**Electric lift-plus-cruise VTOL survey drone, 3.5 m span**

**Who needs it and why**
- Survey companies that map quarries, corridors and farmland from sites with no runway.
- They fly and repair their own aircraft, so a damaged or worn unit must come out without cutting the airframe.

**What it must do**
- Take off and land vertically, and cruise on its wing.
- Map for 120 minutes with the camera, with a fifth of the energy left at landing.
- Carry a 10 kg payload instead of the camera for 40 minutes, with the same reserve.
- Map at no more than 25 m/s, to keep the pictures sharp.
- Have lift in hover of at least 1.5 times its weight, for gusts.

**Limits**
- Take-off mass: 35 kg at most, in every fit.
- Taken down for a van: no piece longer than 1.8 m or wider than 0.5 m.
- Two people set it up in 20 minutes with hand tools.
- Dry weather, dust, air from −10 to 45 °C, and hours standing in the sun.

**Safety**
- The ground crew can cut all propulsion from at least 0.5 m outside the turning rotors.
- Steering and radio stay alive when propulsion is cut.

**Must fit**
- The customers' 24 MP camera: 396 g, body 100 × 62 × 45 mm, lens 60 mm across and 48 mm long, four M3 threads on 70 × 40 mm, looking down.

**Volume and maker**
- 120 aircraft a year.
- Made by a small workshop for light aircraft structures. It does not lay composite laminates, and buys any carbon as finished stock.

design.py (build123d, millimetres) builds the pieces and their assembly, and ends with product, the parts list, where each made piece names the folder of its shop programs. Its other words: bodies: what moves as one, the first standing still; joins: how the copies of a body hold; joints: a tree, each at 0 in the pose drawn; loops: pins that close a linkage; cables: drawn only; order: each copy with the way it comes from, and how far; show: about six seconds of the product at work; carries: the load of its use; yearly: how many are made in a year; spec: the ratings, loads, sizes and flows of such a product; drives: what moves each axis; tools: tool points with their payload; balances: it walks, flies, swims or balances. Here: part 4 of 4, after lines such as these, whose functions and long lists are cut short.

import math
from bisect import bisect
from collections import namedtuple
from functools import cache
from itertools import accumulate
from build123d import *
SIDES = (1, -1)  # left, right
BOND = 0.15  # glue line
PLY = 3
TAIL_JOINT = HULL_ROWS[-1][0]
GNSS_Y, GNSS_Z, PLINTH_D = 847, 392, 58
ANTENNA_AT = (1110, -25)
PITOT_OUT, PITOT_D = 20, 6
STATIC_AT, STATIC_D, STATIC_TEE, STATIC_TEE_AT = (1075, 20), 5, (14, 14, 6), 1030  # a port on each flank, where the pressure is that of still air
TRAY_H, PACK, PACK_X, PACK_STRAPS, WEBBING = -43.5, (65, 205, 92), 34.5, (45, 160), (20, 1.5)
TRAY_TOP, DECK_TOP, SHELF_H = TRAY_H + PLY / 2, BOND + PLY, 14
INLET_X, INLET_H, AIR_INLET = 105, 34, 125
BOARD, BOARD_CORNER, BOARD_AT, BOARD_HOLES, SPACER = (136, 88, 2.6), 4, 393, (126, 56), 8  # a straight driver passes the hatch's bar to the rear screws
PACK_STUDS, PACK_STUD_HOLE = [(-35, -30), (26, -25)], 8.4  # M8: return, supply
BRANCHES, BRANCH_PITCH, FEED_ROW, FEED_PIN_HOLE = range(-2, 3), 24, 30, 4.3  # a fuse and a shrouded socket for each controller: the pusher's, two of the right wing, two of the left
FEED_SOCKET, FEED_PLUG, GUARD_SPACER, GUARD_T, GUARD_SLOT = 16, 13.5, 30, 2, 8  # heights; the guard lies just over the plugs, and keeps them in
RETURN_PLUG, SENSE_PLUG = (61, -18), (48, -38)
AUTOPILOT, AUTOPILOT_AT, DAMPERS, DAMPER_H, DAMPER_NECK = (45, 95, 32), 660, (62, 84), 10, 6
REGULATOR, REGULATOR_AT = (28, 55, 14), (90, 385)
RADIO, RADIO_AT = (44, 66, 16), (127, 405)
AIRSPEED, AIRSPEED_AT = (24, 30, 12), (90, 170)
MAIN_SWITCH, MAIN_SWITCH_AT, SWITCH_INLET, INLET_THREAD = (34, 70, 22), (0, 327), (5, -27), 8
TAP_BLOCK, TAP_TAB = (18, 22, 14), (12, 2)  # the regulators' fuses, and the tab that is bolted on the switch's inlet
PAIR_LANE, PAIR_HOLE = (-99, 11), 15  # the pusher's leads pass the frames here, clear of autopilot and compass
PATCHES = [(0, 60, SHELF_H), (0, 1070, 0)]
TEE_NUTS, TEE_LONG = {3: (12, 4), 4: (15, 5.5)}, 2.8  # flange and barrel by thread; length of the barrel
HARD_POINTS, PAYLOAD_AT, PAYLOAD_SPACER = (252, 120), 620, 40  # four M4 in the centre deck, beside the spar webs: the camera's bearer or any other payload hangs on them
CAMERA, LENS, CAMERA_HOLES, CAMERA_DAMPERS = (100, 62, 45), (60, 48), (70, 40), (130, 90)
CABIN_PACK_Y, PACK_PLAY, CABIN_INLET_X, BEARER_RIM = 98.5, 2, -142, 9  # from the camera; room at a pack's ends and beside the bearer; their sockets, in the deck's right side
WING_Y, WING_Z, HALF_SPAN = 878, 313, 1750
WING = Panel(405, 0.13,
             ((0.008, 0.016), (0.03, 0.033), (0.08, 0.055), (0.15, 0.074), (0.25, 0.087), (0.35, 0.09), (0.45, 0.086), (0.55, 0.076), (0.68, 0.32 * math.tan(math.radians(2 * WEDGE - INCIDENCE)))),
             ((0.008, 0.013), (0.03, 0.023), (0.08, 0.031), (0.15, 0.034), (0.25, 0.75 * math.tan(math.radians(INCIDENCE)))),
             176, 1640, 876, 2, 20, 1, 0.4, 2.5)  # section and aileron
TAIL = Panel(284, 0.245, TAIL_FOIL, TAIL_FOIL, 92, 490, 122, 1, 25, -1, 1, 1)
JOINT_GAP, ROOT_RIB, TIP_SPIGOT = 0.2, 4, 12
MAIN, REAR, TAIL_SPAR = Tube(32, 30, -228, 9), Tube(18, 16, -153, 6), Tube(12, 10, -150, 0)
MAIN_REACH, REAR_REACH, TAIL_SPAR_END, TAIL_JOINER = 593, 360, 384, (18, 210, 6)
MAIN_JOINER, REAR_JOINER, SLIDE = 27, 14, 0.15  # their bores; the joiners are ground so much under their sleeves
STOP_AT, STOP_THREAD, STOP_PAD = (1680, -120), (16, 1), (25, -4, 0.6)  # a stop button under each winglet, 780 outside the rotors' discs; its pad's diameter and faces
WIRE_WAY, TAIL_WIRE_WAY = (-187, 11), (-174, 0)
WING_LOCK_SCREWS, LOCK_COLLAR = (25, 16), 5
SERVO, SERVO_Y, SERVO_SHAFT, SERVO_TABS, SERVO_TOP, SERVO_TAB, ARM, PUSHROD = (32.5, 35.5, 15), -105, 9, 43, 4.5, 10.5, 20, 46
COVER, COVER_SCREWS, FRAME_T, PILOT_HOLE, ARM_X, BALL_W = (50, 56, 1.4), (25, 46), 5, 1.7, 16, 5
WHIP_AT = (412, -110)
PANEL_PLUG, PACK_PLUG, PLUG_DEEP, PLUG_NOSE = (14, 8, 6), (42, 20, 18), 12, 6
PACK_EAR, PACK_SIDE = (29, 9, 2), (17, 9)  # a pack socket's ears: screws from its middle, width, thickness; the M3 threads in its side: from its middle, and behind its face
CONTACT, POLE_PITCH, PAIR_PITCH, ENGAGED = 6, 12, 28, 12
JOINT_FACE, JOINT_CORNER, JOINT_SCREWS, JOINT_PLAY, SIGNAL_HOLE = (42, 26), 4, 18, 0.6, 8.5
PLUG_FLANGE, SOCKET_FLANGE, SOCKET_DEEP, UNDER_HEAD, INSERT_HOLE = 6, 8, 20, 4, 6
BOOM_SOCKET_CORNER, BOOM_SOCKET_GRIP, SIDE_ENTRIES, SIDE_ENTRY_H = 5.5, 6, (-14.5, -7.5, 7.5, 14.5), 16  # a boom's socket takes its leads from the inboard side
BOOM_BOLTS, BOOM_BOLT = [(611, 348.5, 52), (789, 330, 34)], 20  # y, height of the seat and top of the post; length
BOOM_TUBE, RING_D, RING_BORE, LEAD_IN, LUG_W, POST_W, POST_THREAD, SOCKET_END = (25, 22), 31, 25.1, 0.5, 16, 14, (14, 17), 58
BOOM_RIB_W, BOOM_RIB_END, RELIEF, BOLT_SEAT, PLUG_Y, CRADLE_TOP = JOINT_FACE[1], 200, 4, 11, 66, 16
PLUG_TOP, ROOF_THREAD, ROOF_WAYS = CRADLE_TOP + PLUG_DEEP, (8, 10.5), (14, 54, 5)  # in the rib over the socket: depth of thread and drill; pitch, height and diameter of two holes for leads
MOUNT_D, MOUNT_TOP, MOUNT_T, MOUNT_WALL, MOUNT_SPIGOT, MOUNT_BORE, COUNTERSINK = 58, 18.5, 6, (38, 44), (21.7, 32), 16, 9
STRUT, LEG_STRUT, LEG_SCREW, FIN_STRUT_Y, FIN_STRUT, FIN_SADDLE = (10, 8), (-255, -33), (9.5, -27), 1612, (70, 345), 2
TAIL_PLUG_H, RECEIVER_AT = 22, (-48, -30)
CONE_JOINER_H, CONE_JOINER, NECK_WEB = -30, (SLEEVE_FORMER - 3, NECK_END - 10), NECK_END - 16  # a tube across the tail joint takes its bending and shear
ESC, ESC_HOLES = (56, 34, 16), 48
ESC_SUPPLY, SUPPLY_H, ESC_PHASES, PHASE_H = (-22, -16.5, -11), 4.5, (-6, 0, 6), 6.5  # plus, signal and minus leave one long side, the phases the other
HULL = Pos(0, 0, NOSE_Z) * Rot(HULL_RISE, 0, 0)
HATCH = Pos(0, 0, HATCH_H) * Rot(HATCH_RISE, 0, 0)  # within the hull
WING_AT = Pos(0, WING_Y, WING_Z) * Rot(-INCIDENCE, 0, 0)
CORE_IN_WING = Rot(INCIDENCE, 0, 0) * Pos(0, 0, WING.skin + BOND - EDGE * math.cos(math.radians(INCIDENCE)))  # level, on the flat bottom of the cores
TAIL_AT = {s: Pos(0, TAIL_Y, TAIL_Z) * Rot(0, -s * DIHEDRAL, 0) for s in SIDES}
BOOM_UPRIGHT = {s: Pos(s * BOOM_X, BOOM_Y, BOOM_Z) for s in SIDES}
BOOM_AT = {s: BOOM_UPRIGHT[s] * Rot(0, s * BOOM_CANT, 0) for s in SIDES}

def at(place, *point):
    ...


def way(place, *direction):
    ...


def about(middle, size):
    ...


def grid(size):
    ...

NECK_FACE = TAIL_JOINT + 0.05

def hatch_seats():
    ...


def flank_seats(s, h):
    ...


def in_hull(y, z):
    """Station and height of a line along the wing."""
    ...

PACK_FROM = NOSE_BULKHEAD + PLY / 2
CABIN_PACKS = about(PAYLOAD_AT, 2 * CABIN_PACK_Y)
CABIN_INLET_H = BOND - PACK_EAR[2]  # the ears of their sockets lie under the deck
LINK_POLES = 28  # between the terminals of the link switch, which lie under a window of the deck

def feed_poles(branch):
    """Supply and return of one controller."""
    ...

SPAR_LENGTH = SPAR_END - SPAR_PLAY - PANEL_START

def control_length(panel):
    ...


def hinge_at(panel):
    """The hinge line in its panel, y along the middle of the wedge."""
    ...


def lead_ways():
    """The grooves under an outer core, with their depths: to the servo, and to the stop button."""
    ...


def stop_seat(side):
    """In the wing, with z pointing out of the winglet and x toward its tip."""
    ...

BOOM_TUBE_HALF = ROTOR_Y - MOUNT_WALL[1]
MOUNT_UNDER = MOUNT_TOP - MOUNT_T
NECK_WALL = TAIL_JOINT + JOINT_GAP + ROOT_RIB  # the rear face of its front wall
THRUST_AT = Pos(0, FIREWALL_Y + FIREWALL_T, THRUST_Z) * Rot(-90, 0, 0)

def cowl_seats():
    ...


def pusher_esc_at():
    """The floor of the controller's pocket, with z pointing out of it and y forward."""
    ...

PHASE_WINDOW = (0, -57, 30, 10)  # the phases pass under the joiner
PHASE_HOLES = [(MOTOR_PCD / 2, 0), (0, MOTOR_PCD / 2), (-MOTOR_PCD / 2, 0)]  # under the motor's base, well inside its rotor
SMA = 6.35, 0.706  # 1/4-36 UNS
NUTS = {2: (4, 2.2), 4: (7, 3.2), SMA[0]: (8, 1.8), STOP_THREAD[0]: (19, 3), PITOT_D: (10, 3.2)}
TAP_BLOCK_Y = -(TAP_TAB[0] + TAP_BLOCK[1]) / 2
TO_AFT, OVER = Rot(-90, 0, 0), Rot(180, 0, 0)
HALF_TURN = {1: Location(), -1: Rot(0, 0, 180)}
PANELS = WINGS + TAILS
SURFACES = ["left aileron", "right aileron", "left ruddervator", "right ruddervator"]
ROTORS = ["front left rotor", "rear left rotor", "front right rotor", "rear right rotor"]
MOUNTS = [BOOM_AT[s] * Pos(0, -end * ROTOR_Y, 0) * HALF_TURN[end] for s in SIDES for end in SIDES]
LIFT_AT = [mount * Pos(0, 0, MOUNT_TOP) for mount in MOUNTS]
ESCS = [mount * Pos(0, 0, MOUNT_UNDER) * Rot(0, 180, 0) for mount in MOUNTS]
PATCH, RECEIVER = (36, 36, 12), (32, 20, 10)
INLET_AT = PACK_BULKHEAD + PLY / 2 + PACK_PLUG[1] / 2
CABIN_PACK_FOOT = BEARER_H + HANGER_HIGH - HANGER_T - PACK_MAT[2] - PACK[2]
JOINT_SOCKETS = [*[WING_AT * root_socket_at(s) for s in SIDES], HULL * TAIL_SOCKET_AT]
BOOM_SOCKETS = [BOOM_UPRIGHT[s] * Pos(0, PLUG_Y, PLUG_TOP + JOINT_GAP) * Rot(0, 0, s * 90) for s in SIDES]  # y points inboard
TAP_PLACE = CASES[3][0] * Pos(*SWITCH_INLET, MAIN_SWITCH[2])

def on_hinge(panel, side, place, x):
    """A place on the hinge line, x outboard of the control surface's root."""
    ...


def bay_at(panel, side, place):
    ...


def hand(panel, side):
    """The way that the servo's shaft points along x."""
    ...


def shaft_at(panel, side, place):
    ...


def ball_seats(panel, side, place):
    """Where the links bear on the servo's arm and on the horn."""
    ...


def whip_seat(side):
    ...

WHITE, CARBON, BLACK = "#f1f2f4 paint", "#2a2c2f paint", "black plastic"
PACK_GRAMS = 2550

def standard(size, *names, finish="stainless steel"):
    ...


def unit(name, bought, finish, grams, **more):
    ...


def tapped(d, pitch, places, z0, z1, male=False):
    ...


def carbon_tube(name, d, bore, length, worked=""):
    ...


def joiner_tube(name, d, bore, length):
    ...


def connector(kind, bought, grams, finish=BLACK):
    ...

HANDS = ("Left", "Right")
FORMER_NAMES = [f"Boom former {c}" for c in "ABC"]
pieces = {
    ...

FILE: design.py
    **unit("Main switch", "solid-state main switch 60 V 300 A, 600 A peak, with pre-charge, current and voltage sensors and short-circuit trip", BLACK, 160,
           threads=tapped(5, 0.8, [SWITCH_INLET], MAIN_SWITCH[2], MAIN_SWITCH[2] - INLET_THREAD)),
    **unit("Link switch", "solid-state battery link switch 60 V 300 A, 600 A peak, isolated control, blocks both ways, closes only below 0.5 V across it", BLACK, 160),
    **unit("Tap fuse block", "covered terminal fuse block with two blade fuses 58 V 5 A", "#c0281e plastic", 14),
    **unit("Stop button", "sealed latching stop button 16 mm, short body, two break contacts, 60 V 1 A", "#c0281e plastic", 12, threads=tapped(*STOP_THREAD, [(0, 0)], 0, -10, True)),
    **unit("Stop button nut", "panel nut M16 x 1", "nickel", 2, threads=tapped(*STOP_THREAD, [(0, 0)], 0, NUTS[STOP_THREAD[0]][1])),
    **unit("Pack pad", "self-adhesive sponge rubber strip 15 x 20", "black rubber", 5, material="foam"),
    **unit("Pack mat", "self-adhesive non-slip sponge rubber mat 60 x 190 x 1.5", "black rubber", 4, material="foam"),
    **unit("Pack strap", "hook-and-loop battery strap 20 mm", "black fabric", 6, material="fabric", flexible=True),
    **unit("Autopilot", "autopilot with carrier, barometer and inertial sensors, 12 V 5 W", "#d9772b paint", 110),
    **unit("Servo regulator", "step-down regulator 44.4 V to 8 V 10 A", "#1f4f9e paint", 45),
    **unit("Avionics regulator", "step-down regulator 44.4 V to 12 V 5 A", "#1f4f9e paint", 45),
    **unit("Data link", "data link radio 12 V 5 W", "#55585d paint", 70),
    **unit("Control receiver", "control receiver with two antenna leads, 8 V 0.5 W", BLACK, 12),
    **unit("Airspeed sensor", "CAN airspeed sensor 5 V 0.2 W", BLACK, 14),
    **unit("Satellite receiver", "GNSS receiver with compass and safety switch, 5 V 1 W", "#17181a plastic", 50),
    **unit("Patch antenna", "GNSS patch antenna 36 mm", BLACK, 28),
    **unit("Link antenna", "stub antenna with SMA bulkhead", "black rubber", 12, threads=tapped(*SMA, [(0, 0)], 0, -8, True)),
    **unit("Antenna nut", "SMA bulkhead nut 1/4-36", "brass", 0.4, threads=tapped(*SMA, [(0, 0)], 0, NUTS[SMA[0]][1])),
    **unit("Control antenna", "2.4 GHz stub antenna with SMA bulkhead", "black rubber", 3, threads=tapped(*SMA, [(0, 0)], 0, -4, True)),
    **unit("Pitot", "pitot tube 6 mm with collar and M6 thread", "stainless steel", 6, threads=tapped(PITOT_D, 1, [(0, 0)], 12, 22, True)),
    **unit("Pitot nut", "thin hexagon nut M6", "stainless steel", 1.5, threads=tapped(PITOT_D, 1, [(0, 0)], 0, NUTS[PITOT_D][1])),
    **unit("Static port", "flush static port 5 mm with hose barb", "aluminium", 1), **unit("Static tee", "tee block for 3 mm hose", BLACK, 1.5),
    **unit("Camera", "24 MP mapping camera with 35 mm lens, 12 V 6 W", "#202124 paint", 396, threads=tapped(3, 0.5, grid(CAMERA_HOLES), 0, -7)),
    **unit("Damper", "push-in rubber damper ball 12 mm", "#3d6fb5 rubber", 1.3, material="silicone"),
    **unit("Grommet", "push-in rubber grommet 8 x 5", "black rubber", 0.2, material="rubber EPDM"),
    **unit("Board spacer", "nylon spacer 6 x 3.2 x 8", "white plastic", 0.2, material="PA6"),
    **unit("Guard spacer", f"nylon spacer 6 x 3.2 x {GUARD_SPACER}", "white plastic", 0.7, material="PA6"),
    **unit("Pod spacer", "aluminium spacer 6 x 3.2 x 22", "aluminium", 1.2, material="aluminium 6061-T6"),
    **unit("Payload spacer", f"aluminium spacer 10 x 4.3 x {PAYLOAD_SPACER}", "aluminium", 7, material="aluminium 6061-T6"),
    **unit("Bearer bush", "flanged aluminium bush 6 x 4.3 x 4.3, flange 10 x 1", "aluminium", 0.3, material="aluminium 6061-T6"),
    **unit("Tee nut", "pronged tee nut M3 for 3 mm ply", "zinc steel", 0.9, threads=tapped(3, 0.5, [(0, 0)], TEE_LONG, -1)),
    **unit("Payload nut", "pronged tee nut M4 for 3 mm ply", "zinc steel", 1.6, threads=tapped(4, 0.7, [(0, 0)], TEE_LONG, -1)),
    **unit("Pack plug", "keyed plug, anti-spark, 2 poles 250 A, 500 A peak", "#e0b51c plastic", 36),
    **unit("Pack socket", "keyed socket, anti-spark, 2 poles 250 A, 500 A peak, with two ears and two M3 threads in its side", "#e0b51c plastic", 36,
           threads=[{"male": False, "d": 3, "pitch": 0.5, "from": [x, PACK_PLUG[1] / 2, PACK_SIDE[1]], "to": [x, 4, PACK_SIDE[1]]} for x in about(0, 2 * PACK_SIDE[0])]),
    **connector("Feed", "shrouded, board to wire, 2 poles of 6 mm, 100 A", 9, "#e0b51c plastic"),
    **connector("Joint", "flanged, floating contacts, 4 poles of 6 mm, 100 A, and 10 signal contacts", 30),
    **connector("Boom", "side entry, floating contacts, 4 poles of 6 mm, 100 A, and 10 signal contacts", 36),
    **connector("Panel", "3 signal contacts and 1 coaxial", 2),
    **carbon_tube("Main sleeve", MAIN.d, MAIN.bore, 2 * WING.root), **carbon_tube("Rear sleeve", REAR.d, REAR.bore, 2 * WING.root),
    **joiner_tube("Main joiner", MAIN.bore, MAIN_JOINER, 2 * MAIN_REACH), **joiner_tube("Rear joiner", REAR.bore, REAR_JOINER, 2 * REAR_REACH),
    **carbon_tube("Cone sleeve", MAIN.d, MAIN.bore, TAIL_JOINT - CONE_JOINER[0]), **joiner_tube("Cone joiner", MAIN.bore, MAIN_JOINER, CONE_JOINER[1] - CONE_JOINER[0]),
    **carbon_tube("Main spar", MAIN.d, MAIN.bore, SPAR_LENGTH, ", ground outside"), **carbon_tube("Rear spar", REAR.d, REAR.bore, SPAR_LENGTH, ", ground outside"),
    **carbon_tube("Tail spar", TAIL_SPAR.d, TAIL_SPAR.bore, TAIL_SPAR_END - TAIL.root), **joiner_tube("Tail joiner", TAIL_SPAR.bore, TAIL_JOINER[2], TAIL_JOINER[1]),
    **carbon_tube("Boom tube", *BOOM_TUBE, 2 * BOOM_TUBE_HALF, ", cross-drilled by its maker"), **carbon_tube("Fin strut", *STRUT, FIN_STRUT[1] - FIN_STRUT[0]),
    **unit("Leg strut", f"pultruded carbon fibre rod {STRUT[0]}, {LEG_STRUT[1] - LEG_STRUT[0]} long", "#1d1e20 plastic", 27, material="carbon fibre"),
    **unit("Front boom bolt", "knurled thumb screw M5 x 20 with locking patch", "blackened steel", 11, threads=tapped(5, 0.8, [(0, 0)], 0, -BOOM_BOLT, True)),
    **unit("Tail bolt", "knurled thumb screw M4 x 16 with locking patch", "blackened steel", 8, threads=tapped(4, 0.7, [(0, 0)], 0, -16, True)),
    **unit("Front lock screw", "knurled thumb screw M4 x 25 with locking patch", "stainless steel", 9, threads=tapped(4, 0.7, [(0, 0)], 0, -WING_LOCK_SCREWS[0], True)),
    **unit("Rear lock screw", "knurled thumb screw M4 x 16 with locking patch", "stainless steel", 8, threads=tapped(4, 0.7, [(0, 0)], 0, -WING_LOCK_SCREWS[1], True)),
    **standard("ISO7380 M3x6", "Cone screw"), **standard("ISO7380 M3x8", "Socket screw", "Camera screw", "Case screw", "Joint socket screw", "Joint plug screw", "Boom plug screw"),
    **standard("ISO7380 M3x12", "Leg screw", "Pusher controller screw", "Boom socket screw"), **standard("ISO7380 M3x35", "Controller screw"), **standard("ISO7380 M5x8", "Inlet screw"),
    **standard("ISO7380 M4x8", "Hatch screw", "Strap screw"), **standard("ISO7380 M4x16", "Lock screw", "Propeller screw"), **standard("ISO7380 M4x25", "Pusher propeller screw"),
    **standard("ISO7380 M5x20", "Rear boom bolt"), **standard("ISO4762 M2x10", "Link screw"), **standard("ISO4762 M3x50", "Board screw"),
    **standard("ISO4762 M4x10", "Pusher motor screw"), **standard("ISO10642 M4x12", "Lift motor screw"), **standard("TAPPING 2.2x6.5", "Cover screw", "Servo screw"),
    **standard("ISO7380 M4x10", "Firewall screw"), **standard("ISO7380 M4x30", "Mount bolt"), **standard("ISO4762 M4x50", "Payload screw"),
    **standard("ISO10511 M2", "Link nut"), **standard("ISO4032 M4", "Mount nut"), **standard("ISO2338 3x30", "Boom pin", "Control pin"),
    **standard("INSERT M3x4", "Cone insert", "Pusher controller insert", "Joint insert", "Cradle insert", finish="brass"), **standard("INSERT M4x6", "Hatch insert", "Strap insert", "Firewall insert", finish="brass"), **standard("FOOT 10x3", "Foot", finish="grey rubber"),
}


def of(name, *numbers):
    return [f"{name}-{n}" for n in numbers or (1,)]


def nth(name, k, each):
    """The k-th set of so many copies."""
    return of(name, *range(each * (k - 1) + 1, each * k + 1))


def firsts(*names):
    return [f"{name}-1" for name in names]


joins, bodies, joints, loops, drives = [], {"airframe": []}, [], [], []


def join(these, those, how="glue"):
    joins.extend([a, b, how] for a in these for b in those)


def put(names, direction=(0, 0, 1), travel=80):
    return {"put": names, "from": list(direction), "travel": travel}


def led(names, *moves):
    return {"put": names, "path": [list(move) for move in moves]}


def group(name, steps, direction=(0, 0, 1), travel=80):
    return [{"group": name, "steps": steps}, put(["@" + name], direction, travel)]


def screwed(names, places, travel=40):
    return [put([name], way(place, 0, 0, 1), travel) for name, place in zip(names, places)]


def hinge(name, on, moves, point, axis, travel=None):
    joints.append({"name": name, "type": "hinge", "on": on, "moves": moves, "at": list(point), "axis": list(axis), **({"range": [-travel, travel]} if travel else {})})


UP, AFT, LEFT = way(HULL, 0, 0, 1), way(HULL, 0, 1, 0), Vector(1, 0, 0)


def socket_steps(k, out):
    return [put(nth("Joint insert", k, 2), out), put(of("Joint socket", k), out), put(nth("Joint socket screw", k, 2), out)]


def fuselage_steps():
    upper, nose, rear = firsts("Upper shell"), firsts("Nose belly"), firsts("Rear belly")
    rails, webs, nose_strips, rear_strips = (of(name, 1, 2) for name in ("Nose rail", "Spar web", "Nose seam strip", "Rear seam strip"))
    join(webs + firsts("Front bulkhead", "Rear bulkhead") + nth("Payload nut", 1, 4) + of("Tee nut", *range(15, 21)), firsts("Centre deck"))
    join(webs + rails + firsts("Equipment tray", "Hatch bar"), firsts("Front bulkhead"))
    join(rails + firsts("Battery tray", "Equipment tray"), firsts("Pack bulkhead"))
    join(nth("Tee nut", 1, 12), firsts("Equipment tray"))
    join(of("Tee nut", 13, 14) + firsts("Pack pad"), firsts("Battery tray"))
    join(rails + firsts("Battery tray", "Nose shelf"), firsts("Nose bulkhead"))
    join(webs + firsts("Rear deck"), firsts("Rear bulkhead"))
    join(firsts("Rear deck", "Aft deck"), firsts("Aft former"))
    join(firsts("Aft deck", "Cone sleeve") + nth("Joint insert", 3, 2), firsts("Tail frame"))
    join(firsts("Aft deck", "Cone sleeve") + rear, firsts("Sleeve former"))
    for rail, strip in zip(rails, nose_strips):
        join([rail], [strip])
    join(firsts("Rear deck", "Aft deck"), rear_strips)
    join(nose_strips + firsts("Nose bulkhead", "Pack bulkhead", "Front bulkhead", "Nose cap"), upper + nose)
    join(rear_strips + firsts("Rear bulkhead", "Aft former", "Tail frame"), upper + rear)
    join(firsts("Centre deck", "Hatch rim", "Hatch bar", "Receiver plinth", "Left root fairing", "Right root fairing") + of("Strap block", 1, 2) + of("Static port", 1, 2), upper)
    join(firsts("Main sleeve", "Rear sleeve"), webs + firsts("Left root fairing", "Right root fairing"))
    for a, b in (("Hatch toe", "Hatch rim"), ("Pitot nut", "Nose cap"), ("Static tee", "Aft deck")):
        join(firsts(a), firsts(b))
    for a, b in (("Satellite receiver-1", "Receiver plinth-1"), ("Autopilot-1", "Autopilot plate-1"), ("Patch antenna-1", "Nose shelf-1"), ("Patch antenna-2", "Aft deck-1")):
        join([a], [b])
    for k, side in enumerate(HANDS, 1):
        join(nth("Joint insert", k, 2), firsts(f"{side} root fairing"))
    join(nth("Feed socket", 1, 5), firsts("Power board"), "solder")
    for k in range(1, 6):
        join(of("Feed plug", k), of("Feed socket", k), "press")  # held by its sprung contacts, and by the guard over it
    join(nth("Damper", 1, 4), firsts("Centre deck", "Autopilot plate"), "snap")
    join(of("Hatch insert", 1), firsts("Hatch toe"), "press")
    join(of("Hatch insert", 2, 3), firsts("Hatch bar"), "press")
    for k in range(1, 5):
        join(of("Strap insert", k), of("Strap block", k), "press")
    antennas, ports = ([HULL * place for place in flank_seats(*spot)] for spot in (ANTENNA_AT, STATIC_AT))
    inserts = [HULL * place for place in hatch_seats()]
    under_bar = lambda names, lift=60: led(names, UP * lift, -AFT * 30, UP * 160)
    return [
        put(firsts("Centre deck"), UP), put(nth("Payload nut", 1, 4), UP), put(of("Tee nut", *range(15, 21)), UP), put(of("Pack socket", 3, 4), -UP), put(nth("Socket screw", 2, 4), -UP), put(webs, UP), put(nth("Damper", 1, 4), UP), put(firsts("Autopilot plate"), UP), put(firsts("Autopilot"), UP),
        put(firsts("Front bulkhead"), -AFT), put(firsts("Equipment tray"), -AFT), put(nth("Tee nut", 1, 12), -UP), put(firsts("Pack bulkhead"), -AFT), put(of("Pack socket", 1, 2), UP), put(nth("Socket screw", 1, 4), -AFT), put(firsts("Battery tray"), -AFT), put(of("Tee nut", 13, 14), -UP),
        *[put([rail], LEFT * s) for rail, s in zip(rails, SIDES)], put(firsts("Nose bulkhead"), -AFT), put(firsts("Nose shelf"), -AFT), put(firsts("Pack pad"), UP),
        put(firsts("Rear bulkhead"), AFT), put(firsts("Rear deck"), AFT), put(firsts("Aft former"), AFT), put(firsts("Aft deck"), AFT), put(firsts("Tail frame"), AFT), *socket_steps(3, AFT),
        put(firsts("Sleeve former"), -UP, 130), put(firsts("Cone sleeve"), AFT, 160), put(of("Patch antenna", 1, 2) + firsts("Static tee"), UP),
        *[put(pair, LEFT * s) for *pair, s in zip(nose_strips, rear_strips, SIDES)],
        put(nose, -UP, 200),
        *group("rear belly", [put(rear, UP), *screwed(of("Link antenna", 1, 2), antennas), *screwed(of("Antenna nut", 1, 2), [place * OVER for place in antennas])], -UP, 200),
        *group("upper shell", [put(upper, UP), put(firsts("Hatch rim"), -UP, 160), put(firsts("Hatch toe"), UP), put(firsts("Hatch bar"), -UP, 160), *screwed(nth("Hatch insert", 1, 3), inserts), *screwed(of("Static port", 1, 2), ports),
                               *[step for k, s in enumerate(SIDES, 1) for step in (led(of("Strap block", k), LEFT * -s * 30, -UP * 60), put(of("Strap insert", k), LEFT * s))]], UP, 200),
        *group("nose cap", [put(firsts("Nose cap")), put(firsts("Pitot nut"), AFT), put(firsts("Pitot"), -AFT)], -AFT), put(firsts("Receiver plinth")), put(firsts("Satellite receiver")),
        put(firsts("Main sleeve", "Rear sleeve"), LEFT, 400),
        *[step for k, (s, side) in enumerate(zip(SIDES, HANDS), 1) for step in (put(firsts(f"{side} root fairing"), LEFT * s, 120), *socket_steps(k, LEFT * s))],
        # The electrics go in through the hatch, only the link switch from below, as they come out for repair.
        put(nth("Board spacer", 1, 4), UP, 220), {"group": "power board", "steps": [put(firsts("Power board")), put(nth("Feed socket", 1, 5), UP)]}, under_bar(["@power board"]),
        put(firsts("Servo regulator", "Avionics regulator", "Main switch", "Airspeed sensor"), UP, 220), led(firsts("Data link"), UP * 30, LEFT * -40 - AFT * 30, UP * 200), put(nth("Case screw", 1, 10), UP, 220),
        put(firsts("Tap fuse block"), UP, 220), put(firsts("Inlet screw"), UP, 220), under_bar(nth("Feed plug", 1, 5)), put(nth("Guard spacer", 1, 4), UP, 220), under_bar(firsts("Board guard"), 10), put(nth("Board screw", 1, 4), UP, 220),
        put(firsts("Link switch"), -UP), put(of("Case screw", 11, 12), -UP),
    ]


def panel_steps(k):
    """Builds the k-th panel on its lower skin, hangs its control surface and fits its servo."""
    panel, s, place = PANELS[k - 1]
    wing, n, side, name = panel is WING, 2 - k % 2, HANDS[s < 0], SURFACES[k - 1]
    kind = "Wing" if wing else "Tail"
    out, up, aft, shaft = way(place, s, 0, 0), way(place, 0, 0, 1), way(place * hinge_at(panel), 0, 1, 0), way(place, hand(panel, s), 0, 0)
    upper, lower = (firsts(f"{side} {kind.lower()} {face} skin") for face in ("upper", "lower"))
    root, shroud, frame, cover = of(f"{kind} root rib", n), of(f"{kind} shroud spar", n), of("Servo frame", k), of("Servo cover", k)
    ribs = [f"{rib_name}-{n}" for rib_name in (("Boom rib",) if wing else ("Tail rib A", "Tail rib B"))]
    nose = firsts(f"{side} nose spar") if wing else of("Tail nose spar", n)
    spar, tip = of("Rear spar" if wing else "Tail spar", n), firsts(f"{side} winglet") if wing else of("Tail tip", n)
    tongues, plug = nth("Lock tongue", n, 2) if wing else of("Lock tongue", 4 + n), of("Joint plug" if wing else "Panel plug", n)
    lugs, wire = nth("End lug", k, 2) + of("Middle lug", n) * wing, of("Aileron hinge wire" if wing else "Ruddervator hinge wire", n)
    if wing:
        (a, b), (p, q, r), dowels = nth("Control section", n, 2), nth("End plate", n, 3), nth("Control pin", n, 3)
        chain = [f"Horn-{k}", a, p, f"Link plate-{n}", q, b, r]
        pinned = [chain[:2], chain[1:6], chain[5:]]
    else:
        chain, dowels = [f"Horn-{k}", f"Control section-{4 + n}", f"End plate-{6 + n}"], nth("Control pin", 3 + n, 2)
        pinned = [chain[:2], chain[1:]]
    for dowel, parts in zip(dowels, pinned):
        join([dowel], parts)
    join(root + ribs + nose + shroud + tip, upper + lower)
    join(upper + frame, lower)
    join(tongues + spar, root)
    join(lugs, shroud + wire)
    joins.extend([a, b, "glue"] for a, b in zip(chain, chain[1:]))
    if wing:
        cores, strip = firsts(f"{side} inner core", f"{side} outer core"), of("Edge strip", n)
        join(root + of("Main joiner stop", n), of("Main spar", n))  # the spars are bonded with the joiners in them, and so take the sleeves' pitch
        join(of("Rear joiner stop", n), spar)
        join(cores + strip, upper + lower)
        join(cores, ribs + nose)
        join(cores[:1], root)
        join(of("Stop button nut", n), tip)  # so that the button unscrews from outside
        plug_steps, stop = [put(plug, -out), put(nth("Joint plug screw", n, 2), -out)], way(place * stop_seat(s), 0, 0, 1)
        tip_steps = group(f"{name} tip", [put(tip), led(of("Stop button nut", n), stop * -2, out * -80), put(of("Stop button", n), stop)], out)
        inner = [*group(f"{name} rear spar", [put(spar), put(of("Rear joiner stop", n), -out, 220)], -out, 450), *group(f"{name} main spar", [put(of("Main spar", n)), put(of("Main joiner stop", n), out)], -out, 450),
                 put(of("Boom socket", n), (0, 0, -1)), put(nth("Boom socket screw", n, 2), (0, 0, -1)), put(strip, up), put(cores)]
    else:
        join(ribs, spar)
        join(plug, root)
        join(of("Antenna nut", 2 + n), lower)  # so that the antenna unscrews from outside
        plug_steps, tip_steps = [put(plug, -out)], [put(tip, out)]
        inner = [put(spar, -out, 340), put(of("Antenna nut", 2 + n), up), put(of("Control antenna", n), -up)]
    ball, link_screw, link_nut = (nth(part, k, 2) for part in ("Link ball", "Link screw", "Link nut"))
    bodies.update({name: chain + dowels + ball[1:] + link_screw[1:] + link_nut[1:], f"{name} arm": of("Servo output", k) + ball[:1] + link_screw[:1] + link_nut[:1], f"{name} rod": of("Pushrod", k)})
    pins, axis = [at(seat_, 0, 0, BALL_W / 2) for seat_ in ball_seats(panel, s, place)], way(place, 1, 0, 0)
    hinge(f"{name} servo", "airframe", f"{name} arm", shaft_at(panel, s, place).position, axis, panel.travel)
    hinge(f"{name} link", f"{name} arm", f"{name} rod", pins[0], axis)  # both ends of the rod are ball joints that work in one plane
    hinge(name, "airframe", name, on_hinge(panel, s, place, control_length(panel) / 2).position, axis)
    loops.append({"between": [f"{name} rod", name], "at": list(pins[1]), "axis": list(axis)})
    drives.append({"joint": f"{name} servo", "by": [f"Servo-{k}", f"Servo output-{k}"], "rated": 1.0, "peak": 2.1, "speed": 400})
    bay = way(bay_at(panel, s, place), 0, 0, -1)
    return [
        put(lower, up), put(frame, up), put(nose, up), *group(f"{name} root", [put(root), put(tongues, out), *plug_steps], up), put(ribs, up), *inner,
        *group(f"{name} shroud", [put(shroud), put(lugs, aft)], up), put(upper, up),
        *group(name, [*[put([piece], out) for piece in (*chain[:2], *dowels[1:-1], *chain[2:], dowels[-1])], put(dowels[:1], -out)], aft), put(wire, out, 800), *tip_steps,
        *group(f"{name} servo", [put(cover), put(of("Servo", k) + of("Servo output", k), -bay), put(nth("Servo screw", k, 2), shaft)], bay), put(nth("Cover screw", k, 4), bay),
        put(of("Pushrod", k) + ball, shaft, 30), put(link_screw, shaft, 30), put(link_nut, -shaft, 20),
    ]


def motor_copies(kind, k):
    return [f"{kind} {part}-{k}" for part in ("stator", "winding", "bell", "magnet ring")] + nth(f"{kind} bearing", k, 2)


def rotor(name, kind, k, place, propeller, screws, rating):
    washer = of("Propeller washer", k if kind == "Lift" else 5)
    bodies[name] = [f"{kind} bell-{k}", f"{kind} magnet ring-{k}", propeller, *washer, *screws]
    axis = way(place, 0, 0, 1)
    hinge(name, "airframe", name, place.position, axis)
    drives.append({"joint": name, "by": [f"{kind} stator-{k}", f"{kind} bell-{k}"], **rating})
    return [put([propeller], axis), put(washer, axis), put(screws, axis)]

def boom_steps(n):
    place = BOOM_AT[SIDES[n - 1]]
    up, aft = way(place, 0, 0, 1), Vector(0, 1, 0)
    tube, upper, lower, socket, cradle = (of(name, n) for name in ("Boom tube", "Boom upper shell", "Boom lower shell", "Leg socket", "Plug cradle"))
    formers, lugs = [f"{name}-{n}" for name in FORMER_NAMES], of("Front boom lug", n) + of("Rear boom lug", n)
    dowels, strips, across = nth("Boom pin", n, 4), nth("Boom seam strip", n, 2), way(place, 1, 0, 0)
    join(formers[1:2] + lugs + socket + cradle + dowels + nth("Motor mount", n, 2), tube)  # with an epoxy that bears 120 C
    for dowel, fitting in zip(dowels, lugs + cradle + socket):
        join([dowel], [fitting])
    join(formers + strips, upper + lower)
    join(upper, lower)
    join(nth("Cradle insert", n, 2), cradle, "press")  # heat-set
    join(of("Leg strut", n) + of("Foot", n), of("Leg", n))
    front, rear = 2 * n - 1, 2 * n
    return [
        put(tube), put(cradle, aft, 500), put(lugs[:1] + socket + formers[:2], -aft, 560), put(lugs[1:] + formers[2:], aft, 420), put(dowels, across),
        put(nth("Cradle insert", n, 2)), put(of("Boom plug", n)), put(nth("Boom plug screw", n, 2)),
        put(of("Motor mount", front), -aft), put(of("Motor mount", rear), aft), put(nth("Mount bolt", n, 2), up), put(nth("Mount nut", n, 2), -up),
        *[put([strip], across * s) for strip, s in zip(strips, SIDES)], put(upper, up), put(lower, -up),
        *[step for k in (front, rear) for step in (put(motor_copies("Lift", k), up), put(nth("Lift motor screw", k, 4), -up), put(of("Speed controller", k), -up),
                                                   put(nth("Pod spacer", k, 2), -up), put(of("Pod cover", k), -up), put(nth("Controller screw", k, 2), -up))],
        *group(f"leg {n}", [put(of("Leg", n)), put(of("Leg strut", n), up, 260), put(of("Foot", n), -up)], -up), put(of("Leg screw", n), across),
    ]


def tail_steps():
    neck, tail_cone, cowl, aft = firsts("Tail neck"), firsts("Tail cone"), firsts("Motor cowl"), Vector(0, 1, 0)
    join(of("Lock tongue", 7, 8) + nth("Joint insert", 4, 2) + firsts("Cone joiner") + tail_cone, neck)
    join(firsts("Control receiver"), neck)  # foam tape
    join(of("Tail joiner", 1, 2) + of("Panel socket", 1, 2) + firsts("Fin", "Fin strut"), tail_cone)
    join(firsts("Fin strut") + of("Foot", 3), firsts("Fin"))
    join(nth("Grommet", 1, 3), firsts("Firewall"), "press")
    join(nth("Cone insert", 1, 3) + nth("Firewall insert", 1, 4), cowl, "press")  # heat-set, like the inserts of hatch and straps
    join(of("Pusher controller insert", 1, 2), neck)  # bonded, as resin does not melt round them
    below = way(pusher_esc_at(), 0, 0, 1)
    return [
        put(tail_cone), *[put(of("Tail joiner", n) + of("Panel socket", n), way(TAIL_AT[s], s, 0, 0), 120) for n, s in enumerate(SIDES, 1)],
        put(firsts("Fin strut"), (0, 0, -1), 120), put(firsts("Fin"), (0, 0, -1), 260), put(of("Foot", 3), (0, 0, -1)),
        *group("neck", [put(neck), *[led(of("Lock tongue", 6 + n), AFT * 23, LEFT * -s * 40, AFT * 160) for n, s in enumerate(SIDES, 1)], led(firsts("Control receiver"), AFT * 30, UP * 50, LEFT * 48, AFT * 140),
                        put(nth("Joint insert", 4, 2), -AFT), put(of("Joint plug", 3), -AFT), put(nth("Joint plug screw", 3, 2), -AFT), put(firsts("Cone joiner"), -AFT, 140), put(of("Pusher controller insert", 1, 2), below)], -AFT),
        put(of("Speed controller", 5), below), put(of("Pusher controller screw", 1, 2), below),
        *group("cowl", [put(cowl), *screwed(nth("Cone insert", 1, 3), cowl_seats()), put(nth("Firewall insert", 1, 4), aft), *group("firewall", [put(firsts("Firewall")), put(nth("Grommet", 1, 3), -aft)], aft),
                        put(nth("Firewall screw", 1, 4), aft), put(motor_copies("Pusher", 1), aft), put(nth("Pusher motor screw", 1, 4), -aft, 130)], aft),
        *screwed(nth("Cone screw", 1, 3), cowl_seats()),
    ]


def payload_steps():
    join(nth("Damper", 2, 4), firsts("Camera bearer", "Camera plate"), "snap")
    camera = group("camera", [put(firsts("Camera")), put(firsts("Camera plate"), UP), put(nth("Camera screw", 1, 4), UP)], UP, 160)
    join(nth("Bearer bush", 1, 4), firsts("Camera bearer"))
    join(of("Pack mat", 1, 2), firsts("Pack hanger"))
    hanger = group("pack hanger", [put(firsts("Pack hanger")), put(of("Pack mat", 1, 2), -UP)], UP)
    return [*group("payload", [put(firsts("Camera bearer")), put(nth("Bearer bush", 1, 4), -UP), put(nth("Damper", 2, 4), UP), *camera, *hanger, put(nth("Payload spacer", 1, 4), UP)], -UP, 170), put(nth("Payload screw", 1, 4), -UP, 170)]


def pack_steps(pair, holder, direction):
    """Straps the nose's or the cabin's pair to its holder, and plugs it in."""
    for n in (2 * pair - 1, 2 * pair):
        join(nth("Pack strap", n, 2), of("Battery pack", n) + firsts(holder), "tie")
        join(of("Pack plug", n), of("Pack socket", n), "press")  # its sprung contacts hold it, and a hand pulls it out
    return [put(nth("Battery pack", pair, 2), direction, 200), {"put": nth("Pack strap", pair, 4), "in_place": "threaded"}, put(nth("Pack plug", pair, 2), direction, 160)]


def cabin_steps():
    """The cabin is only a fairing, and carries no payload."""
    shell = firsts("Cabin shell")
    join(firsts("Cabin front frame", "Cabin rear frame") + of("Strap block", 3, 4), shell)
    return [put(shell), put(firsts("Cabin front frame", "Cabin rear frame"), UP, 160),
            *[step for k, s in enumerate(SIDES, 3) for step in (led(of("Strap block", k), LEFT * -s * 30, UP * 60), put(of("Strap insert", k), LEFT * s))]]


def field_steps():
    """The parts that the crew puts together, each built aside first."""
    join(firsts("Hatch frame"), firsts("Hatch"))
    steps = [put(firsts("Main joiner", "Rear joiner"), LEFT, 950)]
    for n, s in enumerate(SIDES, 1):
        steps += [*group(f"{HANDS[n - 1].lower()} wing", panel_steps(n), LEFT * s, 600), put(of("Front lock screw", n) + of("Rear lock screw", n), way(WING_AT, 0, 0, 1)),
                  *group(f"{HANDS[n - 1].lower()} boom", boom_steps(n), (0, 0, -1)), put(of("Front boom bolt", n) + of("Rear boom bolt", n))]
    steps += [*group("tail", tail_steps(), AFT, 160), *[put(of("Tail bolt", n), LEFT * s) for n, s in enumerate(SIDES, 1)]]
    for n, s in enumerate(SIDES, 1):
        steps += [*group(f"{HANDS[n - 1].lower()} tail panel", panel_steps(2 + n), way(TAIL_AT[s], s, 0, 0), 180), put(of("Lock screw", n), way(TAIL_AT[s], 0, 0, 1))]
    steps += payload_steps() + pack_steps(2, "Pack hanger", -UP) + group("cabin", cabin_steps(), -UP, 170)
    for n, s in enumerate(SIDES, 1):
        steps += [put(of("Cabin strap", n), LEFT * s), put(of("Strap screw", n, n + 2), LEFT * s)]
    steps += [*pack_steps(1, "Battery tray", UP),
              *group("hatch", [put(firsts("Hatch")), put(firsts("Hatch frame"), -UP)], way(HULL * HATCH, 0, 0, 1), 120), *screwed(nth("Hatch screw", 1, 3), [HULL * place for place in hatch_seats()])]
    for k, propeller in enumerate(("Clockwise propeller-1", "Anticlockwise propeller-1", "Anticlockwise propeller-2", "Clockwise propeller-2"), 1):
        steps += rotor(ROTORS[k - 1], "Lift", k, LIFT_AT[k - 1], propeller, nth("Propeller screw", k, 4), {"rated": 3.5, "peak": 5.5, "speed": 39000})
    return steps + rotor("pusher", "Pusher", 1, THRUST_AT, "Pusher propeller-1", nth("Pusher propeller screw", 1, 4), {"rated": 3, "peak": 5, "speed": 45000})


order = fuselage_steps() + field_steps()

RED, DARK, PHASE, GREY = "#c0281e silicone", "black silicone", "#2a56a8 silicone", "grey rubber"
POLES = list(zip(SIDES, (RED, DARK)))
MAIN_LEAD, PUSHER_FEED, FEED, MOTOR_LEAD, LOOM, SIGNAL, LEAD, COAX = 9, 6, 5, 4.5, 4, 3, 2.5, 1.5  # 4, 8 and 10 AWG in silicone, the lift motors' own leads, then cores in a sleeve
BOARD_TOP = TRAY_TOP + SPACER + BOARD[2]
CABIN_RUN_H = 43  # the cabin packs' leads lie over the deck, under the wing's sleeves
RUN_H, FEED_LANES, TWIST, TWISTED, TWIST_R = 37, (48, 60), 120, (640, 1120), 3.6  # the pusher's pair makes a turn in every 120 between these stations


def cable(d, finish, *corners):
    """Straights from corner to corner, with bends of a little over three diameters."""
    ways = [(b - a).normalized() for a, b in zip(corners, corners[1:])]
    through = [(corners[0], ways[0])]
    for corner, a, b in zip(corners[1:], ways, ways[1:]):
        back = max(3.3 * d * math.tan(math.radians(a.get_angle(b)) / 2), d)
        through += [(corner - a * back, a), (corner + b * back, b)]
    return {"d": d, "finish": finish, "through": [["airframe", list(p), list(w)] for p, w in [*through, (corners[-1], ways[-1])]]}


def run(place, *points, side=1):
    return [at(place, side * x, y, z) for x, y, z in points]


def on_board(point, up=0.0):
    return point[0], BOARD_AT + point[1], BOARD_TOP + up


def from_feed(branch, pole, d):
    """Out of its plug on the board and aft through the front bulkhead, the supply over the return."""
    x, y, h = on_board(feed_poles(branch)[pole < 0], FEED_SOCKET + FEED_PLUG)
    return [(x, y, h), (x, y, RUN_H + pole * (d + 1) / 2), (x, 480, RUN_H + pole * (d + 1) / 2)]


def at_pole(place, pair, pole, *depths):
    """Along a contact of a joint's socket. At every root and at the tail the supply is the upper contact of a pair."""
    return [at(place, pair * PAIR_PITCH / 2, pole * POLE_PITCH / 2, z) for z in depths]


PLUG_BACK = -JOINT_GAP - PLUG_FLANGE  # from its socket's face


def power_cables():
    """From the packs through their plugs and the main switch to the board, and on to the wings, the tail and the regulators."""
    lugs, pack_top, socket, switch = PACK_FROM + PACK[1] - 18, TRAY_TOP + PACK[2], INLET_H - PLUG_DEEP, TRAY_TOP + MAIN_SWITCH[2]
    middle, (inner, outer), regulator = MAIN_SWITCH_AT[1], about(INLET_X, PACK_PLUG[2]), TRAY_TOP + REGULATOR[2]
    minus, plus = (on_board(stud, 16) for stud in PACK_STUDS)
    for s, root, branches in zip(SIDES, JOINT_SOCKETS, ((1, 2), (0, -1))):
        for pole, finish in POLES:
            lug, x = (s * centre + pole * PACK_PLUG[2] / 2 for centre in (PACK_X, INLET_X))
            yield cable(MAIN_LEAD, finish, *run(HULL, (lug, lugs, pack_top), (lug, lugs, 81), (x, INLET_AT, 81), (x, INLET_AT, INLET_H + PLUG_DEEP)))
            for branch, lane, end in zip(branches, FEED_LANES, SIDES):  # to the rear controller and the front one
                start, finish_at = from_feed(branch, pole, FEED), at_pole(root, -s * end, pole, 72 + 3 * pole, SOCKET_DEEP)
                y, h = at(HULL.inverse(), *finish_at[0]).Y, start[-1][2]
                yield cable(FEED, finish, *run(HULL, *start, (s * lane, 590, h), (s * lane, y, h)), *finish_at)
        x, y, h = on_board(RETURN_PLUG)
        yield cable(2, DARK, *run(HULL, (x, y, h), (x, y, -12), (84, y, -12), (84, y, regulator), side=s))
        fuse = at(HULL.inverse() * TAP_PLACE, -4 * s, TAP_BLOCK_Y, TAP_BLOCK[2])
        yield cable(2, RED, *run(HULL, fuse, (fuse.X, fuse.Y, 4), (s * 84, fuse.Y, 4), (s * 84, y - 6, 4), (s * 84, y - 6, regulator)))
        y, h = in_hull(WIRE_WAY[0] - 2.2, WIRE_WAY[1])  # the stop button's lead
        yield cable(LEAD, GREY, at(root, 2.2 * s, 0, SOCKET_FLANGE), *run(HULL, (98, y, h), (70, y, 15), (70, 400, 15), (8, 360, 15), (8, middle, 15), (8, middle, switch), side=s))
    yield cable(MAIN_LEAD, DARK, *run(HULL, (inner, INLET_AT, socket), (inner, INLET_AT, -9), (-inner, INLET_AT, -9), (-inner, INLET_AT, socket)))  # the packs' series link
    yield cable(MAIN_LEAD, RED, *run(HULL, (outer, INLET_AT, socket), (outer, INLET_AT, -31), (MAIN_SWITCH[1] / 2, INLET_AT, -31)))
    yield cable(MAIN_LEAD, RED, *run(HULL, (SWITCH_INLET[1], middle + SWITCH_INLET[0], switch + MAIN_LEAD / 2), plus))  # from the switch's outlet
    yield cable(MAIN_LEAD, DARK, *run(HULL, (-outer, INLET_AT, socket), (-outer, INLET_AT, minus[2]), (-60, 338, minus[2]), minus))
    (x, h), sixths = PAIR_LANE, range(6 * (TWISTED[1] - TWISTED[0]) // TWIST + 1)
    for pole, finish in POLES:
        start, r = from_feed(BRANCHES[0], pole, PUSHER_FEED), pole * TWIST_R
        twist = [(x + r * math.sin(k * math.pi / 3), TWISTED[0] + k * TWIST / 6, h + r * math.cos(k * math.pi / 3)) for k in sixths]
        yield cable(PUSHER_FEED, finish, *run(HULL, *start, (x, 560, start[-1][2]), (x, TWISTED[0] - 20, h + r), *twist), *at_pole(JOINT_SOCKETS[2], -1, pole, 45, SOCKET_DEEP))
    yield cable(LEAD, GREY, *run(HULL, (0, middle, switch), (0, middle, 28), (12, 400, 28), (12, 490, 28), (8, 590, 28), (8, AUTOPILOT_AT - AUTOPILOT[1] / 2, 28)))


def cabin_pack_cables():
    """The cabin's packs are in series, like the nose's. Their leads run forward side by side to the same two terminals, the switch's inlet and the board's return stud."""
    x, middle, back, (front, rear) = CABIN_INLET_X, CABIN_PACK_FOOT + PACK[2] / 2, CABIN_INLET_H + PLUG_DEEP, (about(y, PACK_PLUG[2]) for y in CABIN_PACKS)
    for poles in (front, rear):
        for y, (_, finish) in zip(poles, POLES):
            yield cable(MAIN_LEAD, finish, *run(HULL, (-PACK[1] / 2, y, middle), (x, y, middle), (x, y, CABIN_INLET_H - PLUG_DEEP)))
    for start, end in zip((front[1], rear[0]), about(PAYLOAD_AT, LINK_POLES)):  # their series link, through its switch
        yield cable(MAIN_LEAD, DARK, *run(HULL, (x, start, back), (x, start, CABIN_RUN_H), (x, end, CABIN_RUN_H), (x, end, BOND)))
    inlet = 2 * MAIN_SWITCH_AT[1] - INLET_AT
    yield cable(MAIN_LEAD, RED, *run(HULL, (x, front[0], back), (x, front[0], CABIN_RUN_H), (x, 440, CABIN_RUN_H), (-112, 350, CABIN_RUN_H), (20, 350, CABIN_RUN_H), (72, inlet, CABIN_RUN_H), (72, inlet, -31), (MAIN_SWITCH[1] / 2, inlet, -31)))
    yield cable(MAIN_LEAD, DARK, *run(HULL, (x, rear[1], back), (x, rear[1], CABIN_RUN_H), (x + 14, 690, CABIN_RUN_H), (x + 14, 580, CABIN_RUN_H), (x + 14, 520, 24), (x + 3, 475, 24), (x + 3, 440, 24), (-132, 334, -30), on_board(PACK_STUDS[0], 7)))


def avionics_cables():
    flank_x, (front, rear), low = AUTOPILOT[0] / 2, about(AUTOPILOT_AT, AUTOPILOT[1]), TRAY_TOP + 8
    radio, (sensor, sensor_end) = RADIO_AT[1] + RADIO[1] / 2, about(AIRSPEED_AT[1], AIRSPEED[1])
    y, h = in_hull(WIRE_WAY[0] + 1.6, WIRE_WAY[1])
    for s, root in zip(SIDES, JOINT_SOCKETS):
        yield cable(LOOM, GREY, *run(HULL, (flank_x, y, 26), (60, y, 26), (98, y, h), side=s), at(root, -1.6 * s, 0, SOCKET_FLANGE))
        yield cable(LOOM, GREY, *run(HULL, (99, REGULATOR_AT[1] + REGULATOR[1] / 2, low), (99, 424, low), (78, 442, 24), (78, 628, 24), (flank_x, 628, 24), side=s))
        x = 139 + 3 * s
        yield cable(LEAD, DARK, *run(HULL, (x, radio, low), (x, 450, low), (x, 450, 26), (x, 800, 26), (s * 40, 975, 14), (s * 40, 1015, 14), (s * 60, 1060, 8), (s * 66, 1090, -18)), *run(HULL * flank_seats(*ANTENNA_AT)[s < 0], (0, 0, -26), (0, 0, -8)))
        _, s0, h0 = PATCHES[0]
        start = [(83, sensor_end, low), (83, 215, low)] if s > 0 else [(PATCH[0] / 2, s0, h0 + 6), (78, s0, h0 + 6), (78, 110, h0 + 6), (97, 215, -20)]
        yield cable(LEAD, GREY if s > 0 else DARK, *run(HULL, *start, (126, 280, -20), (126, 340, -20), (112, 400, 14), (88, 445, 24), (88, 640, 24), (flank_x, 640, 24), side=s))
    yield cable(SIGNAL, GREY, *run(HULL, (116, radio, low), (116, 450, low), (96, 450, 30), (96, 652, 30), (flank_x, 652, 30)))
    yield cable(LOOM, GREY, *run(HULL, (0, rear, 30), (0, 1150, 30), (0, 1210, TAIL_PLUG_H)), at(JOINT_SOCKETS[2], 0, 0, SOCKET_FLANGE))
    x, y, h = on_board(SENSE_PLUG)
    yield cable(LEAD, GREY, *run(HULL, (x, y, h), (x, y, -14), (74, y, -14), (74, y, 24), (36, 410, 24), (36, 490, 24), (15, 590, 24), (15, front, 24)))
    yield cable(LOOM, GREY, *run(HULL, (8, rear, 42), (8, 790, 42)), Vector(0, GNSS_Y, GNSS_Z - 70), Vector(0, GNSS_Y, GNSS_Z))
    yield cable(LEAD, DARK, *run(HULL, (8, PATCHES[1][1] - PATCH[1] / 2, 8), (8, 1035, 8), (14, 1012, 22), (14, rear, 22)))
    yield cable(LOOM, GREY, *run(HULL, (-flank_x, AUTOPILOT_AT, 24), (-85, AUTOPILOT_AT, 24), (-87, 638, -62), (-CAMERA[0] / 2, 638, -62)))  # to the camera, between the cabin's packs
    yield cable(LEAD, GREY, *run(HULL, (-flank_x, 650, 26), (CABIN_INLET_X + 9, 650, 26), (CABIN_INLET_X + 9, PAYLOAD_AT, 26), (CABIN_INLET_X + 9, PAYLOAD_AT, BOND)))  # to the link switch
    yield cable(SIGNAL, "clear", *run(HULL, (0, 26, 0), (0, 40, 0), (76, 70, -14), (76, 100, -14), (83, 135, low), (83, sensor, low)))  # total pressure
    tee = PLY / 2 + STATIC_TEE[2] / 2
    for s, port in zip(SIDES, flank_seats(*STATIC_AT)):  # static pressure, the mean of both flanks
        yield cable(SIGNAL, "clear", *run(HULL * port, (0, 0, -10), (0, 0, -15)), *run(HULL, (96, 1066, 25), (34, STATIC_TEE_AT, 24), (20, STATIC_TEE_AT, tee), (STATIC_TEE[0] / 2, STATIC_TEE_AT, tee), side=s))
    yield cable(SIGNAL, "clear", *run(HULL, (0, STATIC_TEE_AT, PLY / 2 + STATIC_TEE[2]), (0, STATIC_TEE_AT, 19), (0, 985, 14), (60, 900, 26), (133, 790, 34), (133, 440, 34), (132, 340, -20), (132, 275, -20), (97, 215, low), (97, sensor_end, low)))


def servo_inlet(panel, side, place, lead_in):
    return run(shaft_at(panel, side, place), *[(-SERVO_TOP - SERVO[0] - x, -SERVO_SHAFT, 0) for x in (lead_in, 0)], side=hand(panel, side))


def wing_cables(s):
    root, socket, in_cores = JOINT_SOCKETS[s < 0], BOOM_SOCKETS[s < 0], WING_AT * CORE_IN_WING
    entry = lambda x: [at(socket, x, y, SIDE_ENTRY_H) for y in (70, JOINT_FACE[1] / 2)]
    for x in SIDE_ENTRIES:  # in both booms' sockets the inner entries are the supplies
        pole = 1 if abs(x) < PAIR_PITCH / 2 else -1
        yield cable(FEED, dict(POLES)[pole], *at_pole(root, -math.copysign(1, x), pole, PLUG_BACK - ROOT_RIB, -200), *entry(x))
    yield cable(SIGNAL, GREY, *[at(root, 0, -2.4, z) for z in (PLUG_BACK, -200)], *entry(0))
    (to_servo, _), (to_stop, _), (pitch, z, _) = *lead_ways(), ROOF_WAYS
    for d, end, way_on, unit_at in ((LOOM, 1, [(*bend, 10) for bend in to_servo[1:3]], servo_inlet(WING, s, WING_AT, 22)),
                                    (LEAD, -1, [(*bend, 5) for bend in to_stop], run(WING_AT * stop_seat(s), (-24, 0, -12), (1 - STOP_THREAD[0] / 2, 0, -12)))):
        through_rib = run(BOOM_UPRIGHT[s], *[(x, PLUG_Y + end * pitch / 2, z) for x in (-40, 22)], side=s)
        yield cable(d, GREY, *[at(root, -s * end * 1.8, 1, depth) for depth in (PLUG_BACK, -200)], *through_rib, *run(in_cores, *way_on, side=s), *unit_at)


def boom_cables(s, end):
    """From the boom's plug round the tube and its rings to one speed controller, and on to its motor. The poles lie alike in both booms, and alike when a plug is turned round."""
    place, number, face = BOOM_AT[s] * HALF_TURN[end], (s < 0) * 2 + (end < 0), end * PLUG_Y - JOINT_FACE[0] / 2
    mount, controller = MOUNTS[number], ESCS[number]
    for d, finish, k, entry, phase in zip((FEED, LEAD, FEED), (RED, GREY, DARK), (-1, 0, 1), ESC_SUPPLY, ESC_PHASES):
        top = run(BOOM_UPRIGHT[s] * HALF_TURN[end], *[(k * POLE_PITCH / 2, y, CRADLE_TOP + 3) for y in (face, face - 8)])
        turn = math.radians(45 + 16 * k)
        side = run(place, (19.5 * math.sin(turn), face - 27, 19.5 * math.cos(turn)), (19, face - 46, -5 * k), (19, -190, -5 * k), (16, -240, -5 * k))
        past_mount = run(mount, (16, 90, -5 * k), (19.5 - 3 * k, 44, 5 - 4 * k))
        yield cable(d, finish, *top, *side, *past_mount, *run(controller, *[(entry, ESC[1] / 2 + y, SUPPLY_H) for y in (6, 0)]))
        yield cable(MOTOR_LEAD, PHASE, at(controller, -phase, -ESC[1] / 2, PHASE_H), *run(mount, (phase, -34.5, MOUNT_UNDER - PHASE_H), (phase, -34.5, MOUNT_TOP + 8)))


def tail_cables():
    plug, receiver, (y, z), controller = NECK_FACE, NECK_WALL + RECEIVER[2], TAIL_WIRE_WAY, pusher_esc_at()
    over, under = about(TAIL_PLUG_H, 5.4)[::-1]
    yield cable(LEAD, GREY, *run(HULL, (0, plug, over), (0, plug + 14, over), (0, plug + 30, 40), (-42, plug + 30, 40), (-42, plug + 30, RECEIVER_AT[1]), (-42, receiver, RECEIVER_AT[1])))
    for (pole, finish), entry in zip(POLES, ESC_SUPPLY[::2]):  # the tail uses one pair of its connector
        yield cable(PUSHER_FEED, finish, *at_pole(JOINT_SOCKETS[2], -1, pole, PLUG_BACK - ROOT_RIB, -33 - 2 * pole), at(HULL, entry - 7 + pole, plug + 27, CONE_JOINER_H),
                    *run(controller, *[(entry, ESC[1] / 2 + step, SUPPLY_H) for step in (25, 0)]))
    yield cable(LEAD, GREY, *run(HULL, (0, plug, under), (0, plug + 20, under), (-22, plug + 38, -8), (-22, plug + 38, -42)), *run(controller, *[(ESC_SUPPLY[1], ESC[1] / 2 + step, SUPPLY_H) for step in (12, 0)]))
    for phase, (x, hole_y), past in zip(ESC_PHASES[::-1], PHASE_HOLES, ((22, 312), (12, 298), (-22, 312))):
        out_of_neck = [*run(controller, *[(phase, -ESC[1] / 2 - step, PHASE_H) for step in (0, 10)]), *run(HULL, *[(phase, NECK_WEB + step, PHASE_WINDOW[1]) for step in (-8, 12)])]
        yield cable(FEED, PHASE, *out_of_neck, Vector(past[0], 1500, past[1]), Vector(past[0], 1640, past[1]), *run(THRUST_AT, (x, hole_y, -70), (x, hole_y, 8)))
    for s in SIDES:
        place, socket, inside_panel, shift = TAIL_AT[s], TAIL.root - PLUG_DEEP, TAIL.root + JOINT_GAP + PLUG_DEEP, PANEL_PLUG[2] / 2
        yield cable(LOOM, GREY, *run(HULL, (LOOM / 2, plug, TAIL_PLUG_H), (LOOM / 2, 1300, TAIL_PLUG_H), (22, 1380, 30), side=s), *run(place, (40, y + shift, z), (socket, y + shift, z), side=s))
        yield cable(COAX, DARK, *run(HULL, (-54 + 3 * s, receiver, RECEIVER_AT[1]), (-54 + 3 * s, 1296, RECEIVER_AT[1]), (-40 + 3 * s, 1345, 4), (s * 22, 1395, 4)), *run(place, (52, y - shift, z), (socket, y - shift, z), side=s))
        yield cable(LOOM, GREY, *run(place, (inside_panel, y + shift, z), (160, y + shift, z), (190, y + shift, 9), (190, -135, 9), side=s), *servo_inlet(TAIL, s, place, 30))
        yield cable(COAX, DARK, *run(place, (inside_panel, y - shift, z), (245, y - shift + 2, z), (272, -163, 8.3), (290, -138, 8.3), (340, WHIP_AT[1], 1), (*WHIP_AT, 1), side=s), at(whip_seat(s), 0, 0, -4))


# Rails. 44.4 V from two packs in series: at 35 kg 140 A in hover, 230 A in transition and 23 A in cruise; 422 A for seconds with all five motors at full throttle.
# The nose's pair and the cabin's are in parallel, 66 Ah together, and are charged alike before they are plugged in. The nose's pair is always fitted, and alone gives 330 A, 495 A peak.
# The link switch, 300 A and 600 A peak, joins the cabin's two packs only with less than 0.5 V across it, and only while the drives' rail is live: the autopilot's carrier passes it that rail's voltage from the board's sense plug. The same lead reports whether it has closed.
# The drives' rail runs through the main switch, 300 A and 600 A peak, to the board, where each controller has a 100 A fuse, a shrouded plug and a pair of leads of its own.
# Either stop button, wired straight to the main switch, cuts all five drives; each has two contacts on cores of their own, so one broken core stops nothing in flight.
# Releasing the buttons makes nothing live: the switch closes only on the pilot's command, by its lead from the autopilot, once the crew is clear, and the pilot can open it from there too.
# The controls are fed from the switch's inlet, each regulator by a lead of its own from a 5 A fuse on that terminal: 8 V 10 A for the servos and 12 V 5 A for the avionics, both to the autopilot's carrier, which also gives 5 V 1.5 A.
# Lift motors, 83 A at most: each has its 100 A controller under its mount, fed through the wing's and the boom's plug; three phase leads; throttle and speed by the wing loom.
# Pusher motor, 90 A at most: the same controller under the tail's neck, fed by a twisted pair, 150 from the compass, through the tail's plug; three phase leads; throttle and speed by the tail loom. No motor has a brake or an encoder.
# Servos, 8 V 2.5 A at stall, with their own position sensors: autopilot outputs 1 and 3 by the wing looms, 2 and 4 by the tail loom and the panel plugs.
# Satellite receiver with compass and safety switch (it disarms the motors), airspeed sensor: 5 V and CAN. Patch antennas: coaxial leads to the autopilot's dual receiver.
# Data link and camera: 12 V, serial and trigger. Control receiver: 8 V by the tail loom. Current and voltage of the packs: the main switch's lead. Voltage of the drives' rail: the power board's sense plug.
# Grey cables hold several cores, and the antennas' are coaxial. The small plugs at each unit, the ring lugs on the switch's terminals and the board's two studs, the ties to the frames and the slack to draw a unit out are left off
cables = [*power_cables(), *cabin_pack_cables(), *avionics_cables(), *[c for s in SIDES for c in (*wing_cables(s), *boom_cables(s, 1), *boom_cables(s, -1))], *tail_cables()]

# At full throttle each lift rotor gives 157 N at 6500 rpm, together 1.8 times the take-off mass of 35 kg; the pusher gives 118 N at rest.
# With the camera and four packs the centre of gravity is at y 661, 28% of the mean chord and 37 ahead of the neutral point; with the full payload it is at 656.
PAYLOAD, LIFT_THRUST, PUSHER_THRUST = 10, 157, 118
SPIN = dict(zip(ROTORS, (-1, 1, 1, -1)))


def lift(turns):
    return {name: way_round * 360 * turns for name, way_round in SPIN.items()}


def controls(roll, pitch, yaw):
    return {"left aileron servo": roll, "right aileron servo": -roll, "left ruddervator servo": pitch + yaw, "right ruddervator servo": pitch - yaw}


product = {
    "name": "Lift-plus-cruise VTOL survey drone, 3.5 m span",
    "yearly": 120,
    "pieces": pieces, "bodies": bodies, "joins": joins, "joints": joints, "loops": loops, "drives": drives, "cables": cables, "order": order,
    "balances": True,
    "carries": [{"on": nth("Payload nut", 1, 4), "newtons": round(9.81 * PAYLOAD)}],
    "tools": [{"on": "Centre deck-1", "at": list(at(HULL, 0, PAYLOAD_AT, -PAYLOAD_SPACER)), "payload_kg": PAYLOAD}],
    "show": [{"move": controls(20, 25, 0), "seconds": 0.6}, {"move": controls(-20, -25, 0), "seconds": 0.8}, {"move": controls(0, 0, 0), "seconds": 0.5},  # control check
             {"move": lift(4), "seconds": 1.6, "steady": True},  # climb
             {"move": {**lift(7), "pusher": -1080}, "seconds": 1.2, "steady": True},  # transition
             {"move": {"pusher": -2160, **controls(14, 6, 12)}, "seconds": 0.9, "steady": True}, {"move": {"pusher": -3240, **controls(0, 0, 0)}, "seconds": 0.9, "steady": True}],  # a turn in cruise
    "spec": {"size": [2 * HALF_SPAN, 1880, None], "volts": 44.4,
             "grams": 21100 + 4 * PACK_GRAMS,
             "loads": [{"on": "Motor mount-1", "newtons": LIFT_THRUST, "way": list(way(LIFT_AT[0], 0, 0, 1)), "at": list(LIFT_AT[0].position)},
                       {"on": "Firewall-1", "newtons": PUSHER_THRUST, "way": [0, -1, 0]}]},
}
